We keep getting asked by pest controllers and building managers for a wire cage trap that takes feral pigeons alive off flat roofs, and keeps catching through the day with nobody there to reset it. There's no power up there. I'd like room for 20 birds of about 350 g, so at least 0.5 m² of floor. It often stands with one side against a parapet, and birds must still get in. Each way in should be at least 170 mm wide and 120 mm high in the clear, and open to a push of under 1 N at breast height, 100 mm up. For the first week customers feed the birds with the trap open both ways.

Once shut, a 10 N push or poke from inside must not let a bird out, and no gap may be wider than 55 mm in its narrow direction. Someone empties it daily by hand, so they need to reach every corner through an opening of at least 250 mm each way. They should be able to unlock it with one hand, at a pull between 5 and 30 N. Grain must stay in, and the whole thing gets hosed clean. Birds will perch on top or someone will lay a shade board there: allow 20 N. It lives outdoors all year.

One person carries it, sometimes full. Keep it under 7 kg empty and within 1100 x 700 x 350 mm set up. It has to ship flat, no more than 50 mm thick. We'll make 4,000 a year. We're an ordinary wire and sheet goods firm, with forming, welding, presses, cutting, folding, turning and tube work in house, and outside platers, painters, moulders and hardware suppliers.

---

## What the birds and the user ask

Twenty birds weigh 7 kg. The trap sees four loads:

- 10 N from a bird, outward at an entrance or upward at the roof
- 20 N on the roof
- the lift of a full trap
- a bird's light push inward, which must open the way without any mechanism to reset

## Choosing the layout

| Question | Option | Result |
|---|---|---|
| One-way entrance | Drop door with a trigger | Shuts after one bird and needs a reset |
| | Fixed funnel | Its inner mouth must pass a pigeon and stays open, so a bird that finds it walks out |
| | One flap across the entrance | While one bird lifts it, the full width is open to those inside |
| | **Three hanging wire bobs** | Only the bobs on the bird's back lift; the rest stay down |
| Floor | Mesh | Grain falls through |
| | **Sheet tray** | Keeps grain, and its rim can stop the bobs |
| Box | Welded in one piece | 313 mm high in the carton, against 50 |
| | **Panels hinged by loose clips** | Folds flat |
| Access | One 300 mm hatch in the middle | Corners lie about 365 mm beyond its edge |
| | **Two hatches, one toward each end** | No floor point lies more than about 185 mm beyond an edge |
| Holding a lid | Its own weight | 1.5 N, against a 10 N push |
| | Loose pin | Holds, but can be lost on a roof |
| | **Over-centre wire catch** | Stays on the lid |

The tray is 975 x 617 mm, which leaves 0.59 m² inside the walls. Each long wall has two entrances, so a parapet along one side still leaves two open.

## A gate that weighs 19 g

Each bob is an inverted U of 3 mm wire, 47 mm between leg centres. It hangs from the wall wire 158 mm above the ground. Its weight is 0.18 N, acting 69 mm below the pivot. A push 100 mm above the ground has a 58 mm lever, so it needs at most 0.18 x 69 / 58 = 0.21 N, or 0.64 N for all three bobs.

The tips hang 5.9 mm above the floor, 1.9 mm above the wall's foot wire and 9.5 mm below the top of the tray's rim. Pushed outward, they meet the rim after 0.6 degrees. With 10 N halfway down one leg, the bending moment is 10 x 78 x 73 / 151 = 377 N·mm and the stress 142 MPa. The 2.2 mm mesh wire would reach 360 MPa there, above its 355 MPa yield, so the bobs get thicker wire.

Two clips carry each bob, one on each side of a short upright. They leave 0.5 mm of float each way, against 3 mm between neighbouring bobs. Inward, a bob swings to 172 degrees, so it can be tied up for the feeding week.

## Mesh, seams and the tray's grip

The mesh is 2.2 mm wire at 50 mm pitch, which leaves 47.8 mm openings. A 10 N push midway along the longest cell, 54.5 mm, gives 136 N·mm and 130 MPa. The whole panel bends too: in the middle of the roof, five cross wires sharing alike would each carry 10 x 600 / 4 / 5 = 300 N·mm, or 287 MPa, and the nearest carries more. How much more has yet to be worked out; above 355 MPa, the roof needs thicker wire.

Panel clips curl round the edge wires of roof and wall with 0.4 mm of play, so each seam folds. Set up, the 16 mm rim keeps the walls from spreading. Fourteen releasable cable ties keep them from swinging in or lifting out. Each passes through a slot and a slit in the rim, and the 2 mm web between these lies level with the foot wire.

Lifted by the long walls, birds and tray weigh about 99 N. That is 12 N on each of eight ties, or 25 N in a jolt that doubles it, against a loop rated 80 N.

## Locking the lid against birds

Two roof wires end in eyes round each lid's edge wire, which is the hinge pin. At the other edge, a 2.5 mm wire bail turns in two eyes right above a roof wire, the keeper. Its two hooks spring 1.5 mm as they pass dead centre and stop 33 degrees beyond it. A push on the lid seats them harder.

A bird could still poke the bail itself. Three guard wires under it leave gaps of 7.8 mm.

## Making 4,000 a year

| Piece | Material | Process | What it asks of the shape |
|---|---|---|---|
| Tray | Galvanised steel DX51D, 0.6 mm | Laser cut, folded | Corner reliefs, open corners, slots clear of the bends |
| Straight mesh wires, ten lengths | S355 wire, 2.2 mm, zinc | Straightened, cut, resistance welded in jigs | Flat layers, ends 2 mm or a little more past the last weld |
| Eye and guide wires | Same | Wire former, then welded in | Eyes left open until assembly |
| Catch | S355 wire, 2.5 mm, zinc | Wire former | Ductile wire for the tight hooks |
| Bob | S355 wire, 3 mm, zinc | Wire former | Equal legs, chamfered tips |
| Bob and panel clips | DX51D strip, 0.6 mm | Progressive die, closed with pliers | One thickness, an opening that passes the wires |
| Cable tie | PA6, UV-stabilised, 2.5 x 100 mm | Bought | 3 mm wide slots |

The 152,000 clips a year justify a die for each of the two kinds. The tray needs only a flat blank and four folds. Zinc goes on before the clips close, so it cannot lock a pivot.

## From jig to rooftop

1. Weld seven panels: two long walls, two end walls, the roof and two lids. Turn the lids over and weld on the guard wires.
2. Lay the bobs in the entrances and close their clips.
3. Clip the four walls to the roof.
4. Hang the lids and close their eyes; lay in the catches and close theirs.
5. Fold the cage and pack it in the tray with the ties.
6. The user unfolds it, stands it in the tray with all bobs inside the rim, and pulls the ties tight.

## Check against the brief

The model still lacks three changes called for below: the catch's harder snap, longer bob legs and ties for the feeding week.

- **Size:** met, 977 x 619 x 313 mm over ties and catches, within 1100 x 700 x 350.
- **Mass:** met, 5.4 kg of the 7 allowed: tray 3.1, mesh 2.1, bobs and small parts 0.3, rounded.
- **Floor:** met, 0.59 m² for the 0.5 asked.
- **Entrances:** met, 196 mm wide and about 140 mm high above the rim with the bobs lifted, against 170 and 120.
- **Push to enter:** met, 0.64 N at breast height, under the 1 N limit, before pivot friction.
- **Open both ways for a week:** missed as packed: the bobs swing clear, but the fourteen ties all hold the walls; twelve more, one for each bob, must go into the pack.
- **Gaps:** met, 47.8 mm where 55 is the most.
- **10 N from inside:** met at the bobs, with 142 MPa against 355. Not yet shown at the mesh, until the roof's bending is worked out. Missed at a loosely formed catch, and to be tested at a good one: its hook bends hang unguarded below the roof, and an upward push there may turn it at an estimated 10.4 N if friction is low, or 10.4 x 3 / 4 = 7.8 N if it is also 0.5 mm loose. It should be left unoiled. Before release it must also snap harder, with at least 5 N at the bail even when oiled and loose; the hooks then hold 10.4 x 5 / 4 = 13 N straight up. How far they must spring for that, and in what wire, has yet to be worked out. Still to be tried are 10 N at a slant, which has a longer lever, and whether the wire takes a set when it springs harder.
- **Unlocking at 5 to 30 N:** missed in part. I estimate 6.5 to 8.6 N dry, but 4 N oiled and as little as 3 N on a catch formed 0.5 mm loose. The harder snap brings that 3 N to 5 N, and the 8.6 N to about 8.6 x 5 / 3 = 14 N. The finger gap under the bail is only 4.4 mm, so thick gloves need a trial.
- **Hatch and reach:** met, about 279 x 296 mm clear, over 250 each way.
- **20 N on the roof:** to be tested. At the middle, with the load spread along the cross wires, I estimate 36 mm of sag and 280 MPa. There is no frame wire, and a cat would bend it. Whether it must bear one is a question for the buyer; if so, a frame wire has to be added.
- **Carried full:** to be tested. The ties have the strength, but the tray sinks about 1 mm on them. With 1 mm of slack as well, the bobs overlap the rim by 7.5 mm, less than the 8 mm I want. The bob legs must grow by 0.5 mm, which still clears the foot wire by 1.4 mm.
- **Flat pack:** to be tested; I estimate the stack at about 27 mm.
- **Grain and hosing:** met for grain thicker than about 2 mm, such as wheat, but missed for finer seed: the buyer must say whether customers feed it, and if they do, the tray's openings must shrink; the tray's slots are 3 mm wide but only 2 mm high, which passes the 1 mm thick ties, while slots 8 mm high would let out grain up to 3 mm thick, and so much wheat; the tray drains through its corners and slits, and the cage lifts out once the ties are released.
- **Outdoors all year:** to be tested, above all at the welds.

design.py (build123d, millimetres) builds the pieces and their assembly, and ends with product, the parts list, where each made piece names the folder of its shop programs. Its other words: bodies: what moves as one, the first standing still; joins: how the copies of a body hold; joints: a tree, each at 0 in the pose drawn; stops: copies that meet at the end of a range; order: each copy with the way it comes from, and how far; show: about six seconds of the product at work; bends: pressed aside as the other moves; carries: the load of its use; yearly: how many are made in a year; spec: the ratings, loads, sizes and flows of such a product.

FILE: design.py
"""Multi-catch bird trap: a folding cage of welded wire in a sheet tray, with four bob entrances and two lids."""

from collections import defaultdict
from math import asin, atan2, cos, degrees, hypot, radians, sin, sqrt

from build123d import *


SHEET_STEEL = "galvanised steel DX51D"
WIRE_STEEL = "structural steel S355"

# Tray
LENGTH, WIDTH, HEIGHT = 975, 617, 310
RIM = 16
SHEET, SHEET_R = 0.6, 0.6  # thickness and inside bend radius
CORNER_GAP = 0.2  # from the end of a rim to the inside face of the next
RELIEF_D, RIM_R = 3, 1  # corner relief and the rim's top corners
SLOT_W, SLOT_H, SLOT_Z = 3, 2, 5  # low enough to keep wheat in
SIDE_SLOTS = (-477, -355, -147, 147, 355, 477)
END_SLOTS = (-296, -38, 296)
SIDE_TIES, END_TIES = SIDE_SLOTS[1:-1], END_SLOTS  # the slots that take a tie, one at each corner
SLIT_TOP = 2  # a slit through the bend under each of them: the web between is the tie's anchor

# Releasable cable ties 2.5 x 100, which the user pulls tight round a wall's foot wire and the web beside it
TIE_W, TIE_T, TIE_HEAD, TIE_TAIL = 2.5, 1, 4.5, 10

# Mesh, resistance welded at every crossing
WIRE, PITCH = 2.2, 50
SET_DOWN = 0.3  # how far a weld sinks two wires into each other
LAYER = WIRE - SET_DOWN
STUB = 2  # a wire's end past its last weld
END_CHAMFER = 0.3  # takes the burr off the cut ends
SIDE_SPAN, END_SPAN, ROOF_SPAN = 965, 600, 955  # between the outermost wires
FOOT_Z, TOP_Z = 3.5, 308  # the lowest and highest line wires of the walls
DOOR_X, DOOR_W, DOOR_H = 250, 200, 160  # the height is over the clips
PIVOT_Z = DOOR_H - 2
HATCH_X, HATCH = 250, 300
RIM_GAP = 0.1  # the ties draw the uprights to the rim; its bend leaves this much

# Clips: a flat back with a curl round each of two wires
STRIP, CURL = 0.6, 270
PANEL_CLIP_W, BOB_CLIP_W = 16, 14
PANEL_CLIP_SPAN, BOB_CLIP_SPAN = 6.7, 5  # between the two curls
PIVOT_PLAY = 0.4  # of a curl that turns on a mesh wire, kept by a stop in the pliers
SIDE_CLIPS = (-465, -175, 175, 465)
END_CLIPS = (-275, 25, 275)

# Bobs
BOB_WIRE, BOB_W, BOB_R, BOB_PITCH = 3, 47, 4.5, 53
BOB_TIP_Z, BOB_CHAMFER = 6.5, 0.5
BOB_FLOAT = 0.5  # from each of a bob's clips to the upright between them, which keeps it clear of the next bob
BOB_CLIP_X = WIRE / 2 + BOB_FLOAT + BOB_CLIP_W / 2
BOB_LEG = PIVOT_Z - BOB_CLIP_SPAN - BOB_TIP_Z

# Lids
LID_SETBACK = 15  # from the hatch's outer edge to the lid's edge wire, which is the hinge pin
EYE_Y, EYE_R, EYE_TURN = 100, 2.5, 270  # eyes round that pin, 2.5 above the lid; they are the ends of two roof wires
GUIDE_Y = 103.5  # two lid wires run just outside these eyes and locate the lid; each ends in an eye for the catch

# Catch: a bail that turns right above the keeper, which is the roof wire at the hatch's inner edge.
# The sloping toes of its two hooks draw the lid down and go past centre
CATCH_WIRE, CATCH_R, HOOK_Y = 2.5, 4, 117
BAIL, BAIL_Y = 20, 99.5  # its reach and half width
HOOK_R, HOOK_SHANK, HOOK_TOE = 2.7, 8, 5  # a hairpin, from the axis to its bend and to its tip; the catch springs 1.5 at dead centre
HOOK_TURN = 40  # from the bail's plane: shut, the hooks stand 33 past centre
GUARDS = (10, 20, 30)  # from the catch's axis: the bail shuts over the lid, and wires welded under the lid keep the birds from it

# Worked out
BORDER_X, LATCH_X = HATCH_X + HATCH / 2, HATCH_X - HATCH / 2
LID_X, HINGE_X = HATCH_X - LID_SETBACK, BORDER_X - LID_SETBACK
HINGE_Z = HEIGHT - WIRE / 2  # four layers, downward: the lid's cross and line wires, the roof's cross and line wires
LID_Z = HINGE_Z - LAYER
CROSS_Z = LID_Z - WIRE
ROOF_Z = CROSS_Z - LAYER
EYE_STRAIGHT, EYE_RISE = ROOF_SPAN / 2 + STUB - HINGE_X, HINGE_Z - ROOF_Z - EYE_R
GUIDE_STRAIGHT = HINGE_X + STUB - LATCH_X
BRACE_X = LATCH_X + LID_SETBACK  # one more lid wire carries the catch's eyes
WALL_IN = SHEET + RIM_GAP + WIRE / 2 + LAYER  # from the tray's outside to a wall's line wires
SIDE_Y, END_X = WIDTH / 2 - WALL_IN, LENGTH / 2 - WALL_IN
CATCH_Z = LID_Z + EYE_R
PIVOT_R = (WIRE + PIVOT_PLAY) / 2
PANEL_CLIP = (PIVOT_R, PIVOT_R, PANEL_CLIP_SPAN)  # the inside radii of the curls, and their distance
BOB_CLIP = (PIVOT_R, BOB_WIRE / 2, BOB_CLIP_SPAN)
CUT = {  # lengths of the straight wires
    "Upright": TOP_Z + STUB - SHEET,
    "Side wire": SIDE_SPAN + 2 * STUB,
    "Corner wire": SIDE_SPAN / 2 - DOOR_X - DOOR_W / 2 + 2 * STUB,
    "Short wire": TOP_Z - PIVOT_Z + 2 * STUB,  # over the entrances and beside the hatches
    "Panel wire": HATCH + 2 * STUB,  # in the lids and between the entrances
    "Cross wire": END_SPAN + 2 * STUB,  # across the roof and the end walls
    "Roof wire": ROOF_SPAN + 2 * STUB,
    "Bridge wire": 2 * LATCH_X + 2 * STUB,
    "Stub wire": ROOF_SPAN / 2 - BORDER_X + 2 * STUB,
    "Guard wire": 2 * GUIDE_Y + 2 * STUB,  # under the bail, between the hooks
}


def make_wire(name):
    """A straight mesh wire along x, about its middle."""
    with BuildPart() as wire:
        with BuildSketch(Plane.YZ):
            Circle(WIRE / 2)
        extrude(amount=CUT[name] / 2, both=True)
        chamfer(wire.edges().filter_by(GeomType.CIRCLE), END_CHAMFER)
    return wire.part


def make_tray():
    """A floor with four rims folded up; the corners are open."""
    bend = SHEET + SHEET_R
    with BuildPart() as tray:
        Box(LENGTH - 2 * bend, WIDTH - 2 * bend, SHEET, align=(Align.CENTER, Align.CENTER, Align.MIN))
        with Locations(*[(i * (LENGTH / 2 - bend), j * (WIDTH / 2 - bend)) for i in (-1, 1) for j in (-1, 1)]):
            Cylinder(RELIEF_D / 2, 2 * SHEET, mode=Mode.SUBTRACT)
        for turn, along, out, slots, ties in (
            (0, LENGTH, WIDTH, SIDE_SLOTS, SIDE_TIES), (90, WIDTH, LENGTH, END_SLOTS, END_TIES),
            (180, LENGTH, WIDTH, SIDE_SLOTS, SIDE_TIES), (270, WIDTH, LENGTH, END_SLOTS, END_TIES),
        ):
            with BuildSketch(Plane.YZ.rotated((0, 0, turn))):
                with BuildLine():
                    arc = CenterArc((bend - out / 2, bend), bend, 180, 90)
                    inner = CenterArc((bend - out / 2, bend), SHEET_R, 180, 90)
                    Line(arc @ 0, inner @ 0)
                    Line(arc @ 1, inner @ 1)
                make_face()
            extrude(amount=along / 2 - bend - RELIEF_D / 2, both=True)
            with BuildSketch(Plane.XZ.rotated((0, 0, turn)).offset(out / 2)):
                with Locations((0, bend)):
                    Rectangle(along - 2 * (SHEET + CORNER_GAP), RIM - bend, align=(Align.CENTER, Align.MIN))
                fillet(vertices().group_by(Axis.Y)[-1], RIM_R)
                with Locations(*[(s, SLOT_Z) for s in slots]):
                    Rectangle(SLOT_W, SLOT_H, mode=Mode.SUBTRACT)
            extrude(amount=-SHEET)
            with BuildSketch(Plane.XZ.rotated((0, 0, turn)).offset(out / 2)):
                with Locations(*[(s, SLIT_TOP / 2) for s in ties]):
                    Rectangle(SLOT_W, SLIT_TOP)
            extrude(amount=-bend, mode=Mode.SUBTRACT)
    return tray.part


def clip_back(r1, r2, span):
    """The length of a clip's flat back."""
    return sqrt(span**2 - (r2 - r1) ** 2)


def make_clip(r1, r2, span, width, curl):
    """The back lies on z = 0 and the wires run along x. With a smaller curl the rest stands straight: the open clip."""
    back = clip_back(r1, r2, span)
    with BuildPart() as clip:
        with BuildSketch(Plane.YZ):
            Rectangle(back, STRIP, align=(Align.CENTER, Align.MIN))
            for side, r in ((-1, r1), (1, r2)):
                with BuildLine():
                    inner, outer = [CenterArc((side * back / 2, STRIP + r), a, -90, side * curl) for a in (r, r + STRIP)]
                    leg = Vector(side * cos(radians(curl)), sin(radians(curl))) * radians(CURL - curl) * (r + STRIP / 2)
                    Line(inner @ 0, outer @ 0)
                    Polyline(inner @ 1, *([inner @ 1 + leg, outer @ 1 + leg] if curl < CURL else []), outer @ 1)
                make_face()
        extrude(amount=width / 2, both=True)
    return clip.part


def make_panel_clip(curl=CURL):
    """Loose on the edge wires of both roof and wall, so that the seam folds."""
    return make_clip(*PANEL_CLIP, PANEL_CLIP_W, curl)


def make_bob_clip(curl=CURL):
    """Closed tight on the bob, and loose on the wire over the entrance."""
    return make_clip(*BOB_CLIP, BOB_CLIP_W, curl)


def make_bob():
    """An inverted U, about the middle of its crown."""
    with BuildPart() as bob:
        with BuildLine(Plane.XZ) as path:
            FilletPolyline((-BOB_W / 2, -BOB_LEG), (-BOB_W / 2, 0), (BOB_W / 2, 0), (BOB_W / 2, -BOB_LEG), radius=BOB_R)
        with BuildSketch(Plane((-BOB_W / 2, 0, -BOB_LEG))):
            Circle(BOB_WIRE / 2)
        sweep(path=path.line)
        chamfer(bob.edges().group_by(Axis.Z)[0], BOB_CHAMFER)
    return bob.part


def make_eye_wire(turn=EYE_TURN):
    """A roof wire that rises at the origin into a hinge eye. With a smaller turn: the open eye."""
    with BuildPart() as wire:
        with BuildLine(Plane.XZ) as path:
            Line((EYE_STRAIGHT, 0), (0, 0))
            JernArc((0, 0), (-1, 0), EYE_R, -90)
            Line((-EYE_R, EYE_R), (-EYE_R, EYE_R + EYE_RISE))
            eye = JernArc((-EYE_R, EYE_R + EYE_RISE), (0, 1), EYE_R, -turn)
            if turn < EYE_TURN:
                PolarLine(eye @ 1, radians(EYE_TURN - turn) * EYE_R, 90 - turn)
        with BuildSketch(Plane.YZ.offset(EYE_STRAIGHT)):
            Circle(WIRE / 2)
        sweep(path=path.line)
    return wire.part


def make_guide_wire(turn=EYE_TURN):
    """A lid wire that curls up at the origin into an eye for the catch. With a smaller turn: the open eye."""
    with BuildPart() as wire:
        with BuildLine(Plane.XZ) as path:
            Line((GUIDE_STRAIGHT, 0), (0, 0))
            eye = JernArc((0, 0), (-1, 0), EYE_R, -turn)
            if turn < EYE_TURN:
                PolarLine(eye @ 1, radians(EYE_TURN - turn) * EYE_R, 180 - turn)
        with BuildSketch(Plane.YZ.offset(GUIDE_STRAIGHT)):
            Circle(WIRE / 2)
        sweep(path=path.line)
    return wire.part


def hook_point(along, below):
    """A point in a hook's plane: along its toe, and below the catch's axis."""
    return Vector(along, HOOK_Y, -below).rotate(Axis.Y, -HOOK_TURN)


def make_catch():
    """It turns about y. The bail points to -x, and beyond each journal is a hook."""
    with BuildPart() as catch:
        with BuildLine() as path:
            shank, heel = hook_point(-HOOK_SHANK, 0), hook_point(-HOOK_SHANK, 2 * HOOK_R)
            FilletPolyline((-BAIL, 0, 0), (-BAIL, BAIL_Y, 0), (0, BAIL_Y, 0), (0, HOOK_Y, 0), shank, radius=CATCH_R)
            ThreePointArc(shank, hook_point(-HOOK_SHANK - HOOK_R, HOOK_R), heel)
            Line(heel, hook_point(HOOK_TOE, 2 * HOOK_R))
        with BuildSketch(Plane((-BAIL, 0, 0), z_dir=(0, 1, 0))):
            Circle(CATCH_WIRE / 2)
        sweep(path=path.line)
        chamfer(catch.faces().filter_by(GeomType.PLANE).sort_by(Axis.Y)[-1].edges(), END_CHAMFER)
        mirror(about=Plane.XZ)
    return catch.part


def make_cable_tie():
    """Pulled tight and trimmed, about the foot wire, which runs along x. The rim lies toward -y, the head inside the cage."""
    r, slit = WIRE / 2, SLIT_TOP - FOOT_Z
    with BuildPart() as tie:
        with BuildSketch(Plane.YZ):
            with BuildLine():
                Polyline((0, r), (-WALL_IN, r), (-WALL_IN, slit), (SHEET - WALL_IN, slit), (0, -r))
                CenterArc((0, 0), r, -90, 180)
            bundle = make_face()
            offset(amount=TIE_T)
            add(bundle, mode=Mode.SUBTRACT)
            with Locations((r + TIE_T, 0)):
                Rectangle(TIE_T, TIE_TAIL, align=Align.MIN)
        extrude(amount=TIE_W / 2, both=True)
        with Locations((0, r + TIE_HEAD / 2, r)):
            Box(TIE_HEAD, TIE_HEAD, TIE_HEAD)
    return tie.part


# Where each copy lies, and what joins it
places, joins = defaultdict(list), []


def put(piece, place):
    """Adds a copy, and returns its name."""
    places[piece].append(place)
    return f"{piece}-{len(places[piece])}"


def grid(span):
    """The places of wires across a span: at the pitch about the middle, and one at each edge."""
    n = int((span / 2 - 1) // PITCH)
    return [-span / 2, *range(-n * PITCH, n * PITCH + 1, PITCH), span / 2]


def mesh(frame, lines, crosses):
    """Welds cross wires on line wires, each given as (piece, u, v) of its middle. Returns both layers by (u, v)."""
    lower = {(u, v): put(piece, frame * Pos(u, v)) for piece, u, v in lines}
    upper = {(u, v): put(piece, frame * Pos(u, v, LAYER) * Rot(Z=90)) for piece, u, v in crosses}
    joins.extend([lower[u, v], upper[a, b], "weld"] for line, u, v in lines for cross, a, b in crosses
                 if abs(a - u) < CUT[line] / 2 and abs(v - b) < CUT[cross] / 2)
    return lower, upper


def clip_place(size, x, first, second):
    """A clip on two wires that run along x through (y, z), with its curls toward -y."""
    r1, r2, span = size
    angle = degrees(atan2(first[1] - second[1], first[0] - second[0]) + asin((r2 - r1) / span))
    return Pos(x, *[(a + b) / 2 for a, b in zip(first, second)]) * Rot(X=angle) * Rot(Z=180) * Pos(Z=-STRIP - (r1 + r2) / 2)


def way(turn, x, y, z):
    """A point or direction of the front wall, turned about z to another wall."""
    return tuple(round(c, 6) for c in Vector(x, y, z).rotate(Axis.Z, turn))


def layers(lower, upper, side):
    """The steps that lay a panel's wires in the welding jig."""
    return [{"put": list(lower.values())}, {"put": list(upper.values()), "from": side, "travel": 20}]


def stand(turn, wall, slots, foot, upright):
    """Stands a wall in the tray, and ties its foot wire to the rim at these slots."""
    ties = [put("Cable tie", Rot(Z=turn) * Pos(s, -wall, FOOT_Z)) for s in slots]
    joins.append([upright, "Tray-1", "rests"])
    joins.extend([tie, held, "tie"] for tie in ties for held in (foot, "Tray-1"))
    tying.append({"put": ties, "in_place": "tied"})


ROWS = [FOOT_Z, *range(TOP_Z - 5 * PITCH, TOP_Z + 1, PITCH)]
UPRIGHT_Z, SHORT_Z = SHEET + CUT["Upright"] / 2, (TOP_Z + PIVOT_Z) / 2
CORNER_X = (SIDE_SPAN / 2 + DOOR_X + DOOR_W / 2) / 2
STUB_X, SHORT_Y = (ROOF_SPAN / 2 + BORDER_X) / 2, (END_SPAN + HATCH) / 4
BOB_OUT = -degrees(asin((WIDTH / 2 - SHEET - SIDE_Y - BOB_WIRE / 2) / (PIVOT_Z - BOB_TIP_Z - BOB_CHAMFER)))  # tips on the rim
BOB_IN = 180 - degrees(asin(((BOB_WIRE + WIRE) / 2 - LAYER) / BOB_CLIP_SPAN))  # crown on the upright
LID_OPEN = 180 - degrees(asin((TOP_Z + STUB + WIRE / 2 - HINGE_Z) / (2 * PITCH)))  # folded back on the end wall
BAIL_REST = degrees(asin((CATCH_WIRE + WIRE) / 2 / hypot(LID_SETBACK, EYE_R - LAYER)) - atan2(EYE_R - LAYER, LID_SETBACK))  # on the brace
BAIL_OPEN = 180 - 2 * BAIL_REST  # thrown over onto the lid's edge wire
bodies, joints, stops, bends, panels, closing, tying = {"cage": []}, [], [], [], [], [], []

# Roof, with two hatches
roof_lines, roof_crosses = mesh(
    Pos(Z=ROOF_Z),
    [("Roof wire", 0, y) for y in grid(END_SPAN) if abs(y) >= HATCH / 2]
    + [("Bridge wire", 0, y) for y in grid(HATCH)[1:-1]]
    + [("Stub wire", x, y) for x in (-STUB_X, STUB_X) for y in grid(2 * EYE_Y)[1:-1]],
    [("Cross wire", x, 0) for x in grid(ROOF_SPAN) if not LATCH_X < abs(x) < BORDER_X]
    + [("Short wire", x, y) for x in grid(ROOF_SPAN) if LATCH_X < abs(x) < BORDER_X for y in (-SHORT_Y, SHORT_Y)])
for turn, sign, y in [(turn, sign, y) for turn, sign in ((180, -1), (0, 1)) for y in (-EYE_Y, EYE_Y)]:
    eye = roof_lines[sign * STUB_X, sign * y] = put("Eye wire", Rot(Z=turn) * Pos(HINGE_X, y, ROOF_Z))
    joins += [[eye, cross, "weld"] for (x, _), cross in roof_crosses.items() if sign * x >= BORDER_X]
panels.append({"group": "roof", "steps": layers(roof_lines, roof_crosses, (0, 0, 1))})

# Long walls, each with two entrances of three bobs.
# With the ties off, the cage lifts out of the tray: the long walls fold under the roof and the end walls over it.
for name, turn, sign in (("front wall", 0, -1), ("back wall", 180, 1)):
    over_door = [x for x in grid(SIDE_SPAN) if abs(abs(x) - DOOR_X) < DOOR_W / 2]
    lines, uprights = mesh(
        Rot(Z=turn) * Plane.XZ.offset(SIDE_Y).location,
        [("Side wire", 0, z) for z in ROWS if not FOOT_Z < z < PIVOT_Z]
        + [(piece, x, z) for z in ROWS if FOOT_Z < z < PIVOT_Z
           for piece, x in (("Corner wire", -CORNER_X), ("Panel wire", 0), ("Corner wire", CORNER_X))],
        [("Short wire", x, SHORT_Z) if x in over_door else ("Upright", x, UPRIGHT_Z) for x in grid(SIDE_SPAN)])
    bobs, clips = [], []
    for door, i in [(door, i) for door in (-DOOR_X, DOOR_X) for i in (-1, 0, 1)]:
        x, pivot, crown = door + i * BOB_PITCH, (-SIDE_Y, PIVOT_Z), (-SIDE_Y, PIVOT_Z - BOB_CLIP_SPAN)
        bob = put("Bob", Rot(Z=turn) * Pos(x, *crown))
        pair = [put("Bob clip", Rot(Z=turn) * clip_place(BOB_CLIP, door + i * PITCH + dx, pivot, crown))
                for dx in (-BOB_CLIP_X, BOB_CLIP_X)]
        swing = bob.lower().replace("-", " ")
        bodies[swing] = [bob, *pair]
        joins += [[clip, bob, "crimp"] for clip in pair]
        joints.append({"name": swing, "type": "hinge", "on": "cage", "moves": swing, "at": way(turn, x, *pivot),
                       "axis": way(turn, 1, 0, 0), "range": [BOB_OUT, BOB_IN], "holds_by": "load"})  # the load is the bird
        stops += [{"joint": swing, "at": BOB_OUT, "between": [bob, "Tray-1"]},
                  {"joint": swing, "at": BOB_IN, "between": [bob, uprights[door + i * PITCH, SHORT_Z]]}]
        bobs.append(bob)
        clips += pair
    inward = way(turn, 0, 1, 0)
    panels.append({"group": name, "steps": layers(lines, uprights, way(turn, 0, -1, 0))
                   + [{"put": bobs, "from": inward, "travel": 20}, {"put": clips, "from": inward, "travel": 20}]})
    clips = [put("Panel clip", Rot(Z=turn) * clip_place(PANEL_CLIP, x, (-SIDE_Y, TOP_Z), (-END_SPAN / 2, ROOF_Z))) for x in SIDE_CLIPS]
    joins += [[clip, wire, "linked"] for clip in clips for wire in (lines[0, TOP_Z], roof_lines[0, sign * END_SPAN / 2])]
    closing.append({"put": [f"@{name}"], "from": way(turn, 0, -1, 0), "travel": 30})
    closing.append({"put": clips, "from": way(turn, 0, TOP_Z - ROOF_Z, SIDE_Y - END_SPAN / 2), "travel": 30})
    stand(turn, SIDE_Y, SIDE_TIES, lines[0, FOOT_Z], uprights[0, UPRIGHT_Z])

# End walls, between the long ones
lid_rest = {}
for name, turn, sign in (("left wall", -90, -1), ("right wall", 90, 1)):
    lines, uprights = mesh(Rot(Z=turn) * Plane.XZ.offset(END_X).location,
                           [("Cross wire", 0, z) for z in ROWS], [("Upright", y, UPRIGHT_Z) for y in grid(END_SPAN)])
    panels.append({"group": name, "steps": layers(lines, uprights, (sign, 0, 0))})
    clips = [put("Panel clip", Rot(Z=turn) * clip_place(PANEL_CLIP, sign * y, (-END_X, TOP_Z), (-ROOF_SPAN / 2, CROSS_Z))) for y in END_CLIPS]
    joins += [[clip, wire, "linked"] for clip in clips for wire in (lines[0, TOP_Z], roof_crosses[sign * ROOF_SPAN / 2, 0])]
    closing.append({"put": [f"@{name}"], "from": (sign, 0, 0), "travel": 30})
    closing.append({"put": clips, "from": way(turn, 0, TOP_Z - CROSS_Z, END_X - ROOF_SPAN / 2), "travel": 30})
    stand(turn, END_X, END_TIES, lines[0, FOOT_Z], uprights[0, UPRIGHT_Z])
    lid_rest[sign] = uprights[0, UPRIGHT_Z]

# Lids, hinged at the outer edge and hooked at the inner. Each is hung upright into its open eyes.
# One finger throws the bail over to free both hooks; a push on the lid only seats them harder. Open, a lid lies on the end wall.
for side, turn, sign in (("left", 180, -1), ("right", 0, 1)):
    name, latch = f"{side} lid", f"{side} catch"
    lines, crosses = mesh(Rot(Z=turn) * Pos(LID_X, 0, LID_Z),
                          [("Panel wire", 0, y) for y in (-HATCH / 2, -PITCH, 0, PITCH, HATCH / 2)],
                          [("Panel wire", x, 0) for x in (*grid(HATCH), BRACE_X - LID_X)])
    edge, *_, brace = crosses.values()
    for y in (-GUIDE_Y, GUIDE_Y):
        guide = lines[0, y] = put("Guide wire", Rot(Z=turn) * Pos(LATCH_X, y, LID_Z))
        joins += [[guide, cross, "weld"] for cross in crosses.values() if cross != edge]
    guards = [put("Guard wire", Rot(Z=turn) * Pos(LATCH_X + x, 0, LID_Z - LAYER) * Rot(Z=90)) for x in GUARDS]
    joins += [[guard, line, "weld"] for guard in guards for (_, y), line in lines.items() if abs(y) <= GUIDE_Y]
    catch = put("Catch", Rot(Z=turn) * Pos(LATCH_X, 0, CATCH_Z) * Rot(Z=180) * Rot(Y=BAIL_REST))
    keeper = roof_crosses[sign * LATCH_X, 0]
    hinge = {"at": (sign * HINGE_X, 0, HINGE_Z), "axis": (0, sign, 0)}
    pivot = {"at": (sign * LATCH_X, 0, CATCH_Z), "axis": (0, -sign, 0)}
    bodies |= {name: [*lines.values(), *crosses.values(), *guards], latch: [catch]}
    joints += [{"name": name, "type": "hinge", "on": "cage", "moves": name, **hinge, "range": [0, LID_OPEN],
                "after": {latch: BAIL_OPEN}, "holds_by": [catch, keeper]},
               {"name": latch, "type": "hinge", "on": name, "moves": latch, **pivot, "range": [0, BAIL_OPEN], "holds_by": [catch, keeper]}]
    stops += [{"joint": name, "at": 0, "between": [lines[0, 0], keeper]},
              {"joint": name, "at": LID_OPEN, "between": [crosses[PITCH, 0], lid_rest[sign]]},
              {"joint": latch, "at": 0, "between": [catch, brace]},
              {"joint": latch, "at": BAIL_OPEN, "between": [catch, edge]}]
    bends.append([catch, keeper])
    panels.append({"group": name, "steps": layers(lines, crosses, (0, 0, 1)) + [{"put": guards, "from": (0, 0, -1), "travel": 20}]})
    closing.append({"put": [f"@{name}"], "turn": {**hinge, "angle": 90}, "path": [(sign * LID_SETBACK, 0, 0), (0, 0, 30)]})
    closing.append({"put": [catch], "turn": {**pivot, "angle": BAIL_OPEN}, "path": [(0, 0, 30)]})

if __name__ == "__main__":
    wire = {name: make_wire(name) for name in CUT}
    bob, bob_clip, panel_clip = make_bob(), make_bob_clip(), make_panel_clip()
    eye_wire, guide_wire, catch, cable_tie = make_eye_wire(), make_guide_wire(), make_catch(), make_cable_tie()
    assembly = Compound(children=[
        Location() * make_tray(),  # Tray-1
        *[place * wire["Upright"] for place in places["Upright"]],  # Upright
        *[place * wire["Side wire"] for place in places["Side wire"]],  # Side wire
        *[place * wire["Corner wire"] for place in places["Corner wire"]],  # Corner wire
        *[place * wire["Short wire"] for place in places["Short wire"]],  # Short wire
        *[place * wire["Panel wire"] for place in places["Panel wire"]],  # Panel wire
        *[place * wire["Cross wire"] for place in places["Cross wire"]],  # Cross wire
        *[place * wire["Roof wire"] for place in places["Roof wire"]],  # Roof wire
        *[place * wire["Bridge wire"] for place in places["Bridge wire"]],  # Bridge wire
        *[place * wire["Stub wire"] for place in places["Stub wire"]],  # Stub wire
        *[place * wire["Guard wire"] for place in places["Guard wire"]],  # Guard wire
        *[place * eye_wire for place in places["Eye wire"]],  # Eye wire
        *[place * guide_wire for place in places["Guide wire"]],  # Guide wire
        *[place * catch for place in places["Catch"]],  # Catch
        *[place * bob for place in places["Bob"]],  # Bob
        *[place * bob_clip for place in places["Bob clip"]],  # Bob clip
        *[place * panel_clip for place in places["Panel clip"]],  # Panel clip
        *[place * cable_tie for place in places["Cable tie"]],  # Cable tie
    ])


def made(name, material, **more):
    return {"folder": name.lower().replace(" ", "_"), "material": material, "finish": "zinc steel", **more}


def entrances(angle, *numbers):
    """The three bobs of each of these entrances at one angle."""
    return {f"bob {3 * n - i}": angle for n in numbers for i in range(3)}


product = {
    "name": "Wire bird trap",
    "yearly": 4000,
    "pieces": {
        "Tray": made("Tray", SHEET_STEEL),
        **{name: made(name, WIRE_STEEL) for name in CUT},
        "Eye wire": made("Eye wire", WIRE_STEEL, set=True),
        "Guide wire": made("Guide wire", WIRE_STEEL, set=True),
        "Catch": made("Catch", WIRE_STEEL, flexible=True),
        "Bob": made("Bob", WIRE_STEEL),
        "Bob clip": made("Bob clip", SHEET_STEEL, set=True),
        "Panel clip": made("Panel clip", SHEET_STEEL, set=True),
        "Cable tie": {"bought": "releasable cable tie 2.5 x 100, UV-stabilised, 80 N", "material": "PA6", "finish": "light grey plastic", "grams": 0.3},
    },
    "bodies": bodies,
    "joins": joins,
    "joints": joints,
    "stops": stops,
    "bends": bends,
    "carries": [{"on": [roof_crosses[x, 0] for x in (-PITCH, 0, PITCH)], "newtons": 20}],  # birds perching, or a shade board
    "spec": {
        "size": [LENGTH, WIDTH, HEIGHT],  # over tray and mesh; ties, eyes and catches stand up to 3 beyond
        "use": "outdoor",
        "loads": [  # a bird pushing at a bob, under a lid and under its bail
            {"on": "Bob-2", "newtons": 10, "way": [0, -1, 0], "at": [-DOOR_X - BOB_W / 2, -SIDE_Y, DOOR_H / 2]},
            {"on": brace, "newtons": 10, "way": [0, 0, 1], "at": [BRACE_X, 0, HINGE_Z]},
            {"on": guards[1], "newtons": 10, "way": [0, 0, 1], "at": [LATCH_X + BAIL, PITCH / 2, LID_Z - LAYER]},
        ],
    },
    "order": [
        *panels,
        {"group": "cage", "steps": [{"put": ["@roof"]}, *closing]},  # clipped on the bench, and shipped folded
        {"put": ["Tray-1"]},
        {"put": ["@cage"], "from": (0, 0, 1), "travel": 2 * RIM},
        *tying,
    ],
    "show": [
        {"move": entrances(70, 1, 3), "seconds": 0.8},
        {"move": entrances(0, 1, 3) | entrances(70, 2, 4), "seconds": 0.8},
        {"move": entrances(0, 2, 4), "seconds": 0.6},
        {"move": {"left catch": BAIL_OPEN, "right catch": BAIL_OPEN}, "seconds": 0.6},
        {"move": {"left lid": LID_OPEN, "right lid": LID_OPEN}, "seconds": 1.4},
        {"move": {"left lid": 0, "right lid": 0}, "seconds": 1.3},
        {"move": {"left catch": 0, "right catch": 0}, "seconds": 0.6},
    ],
}
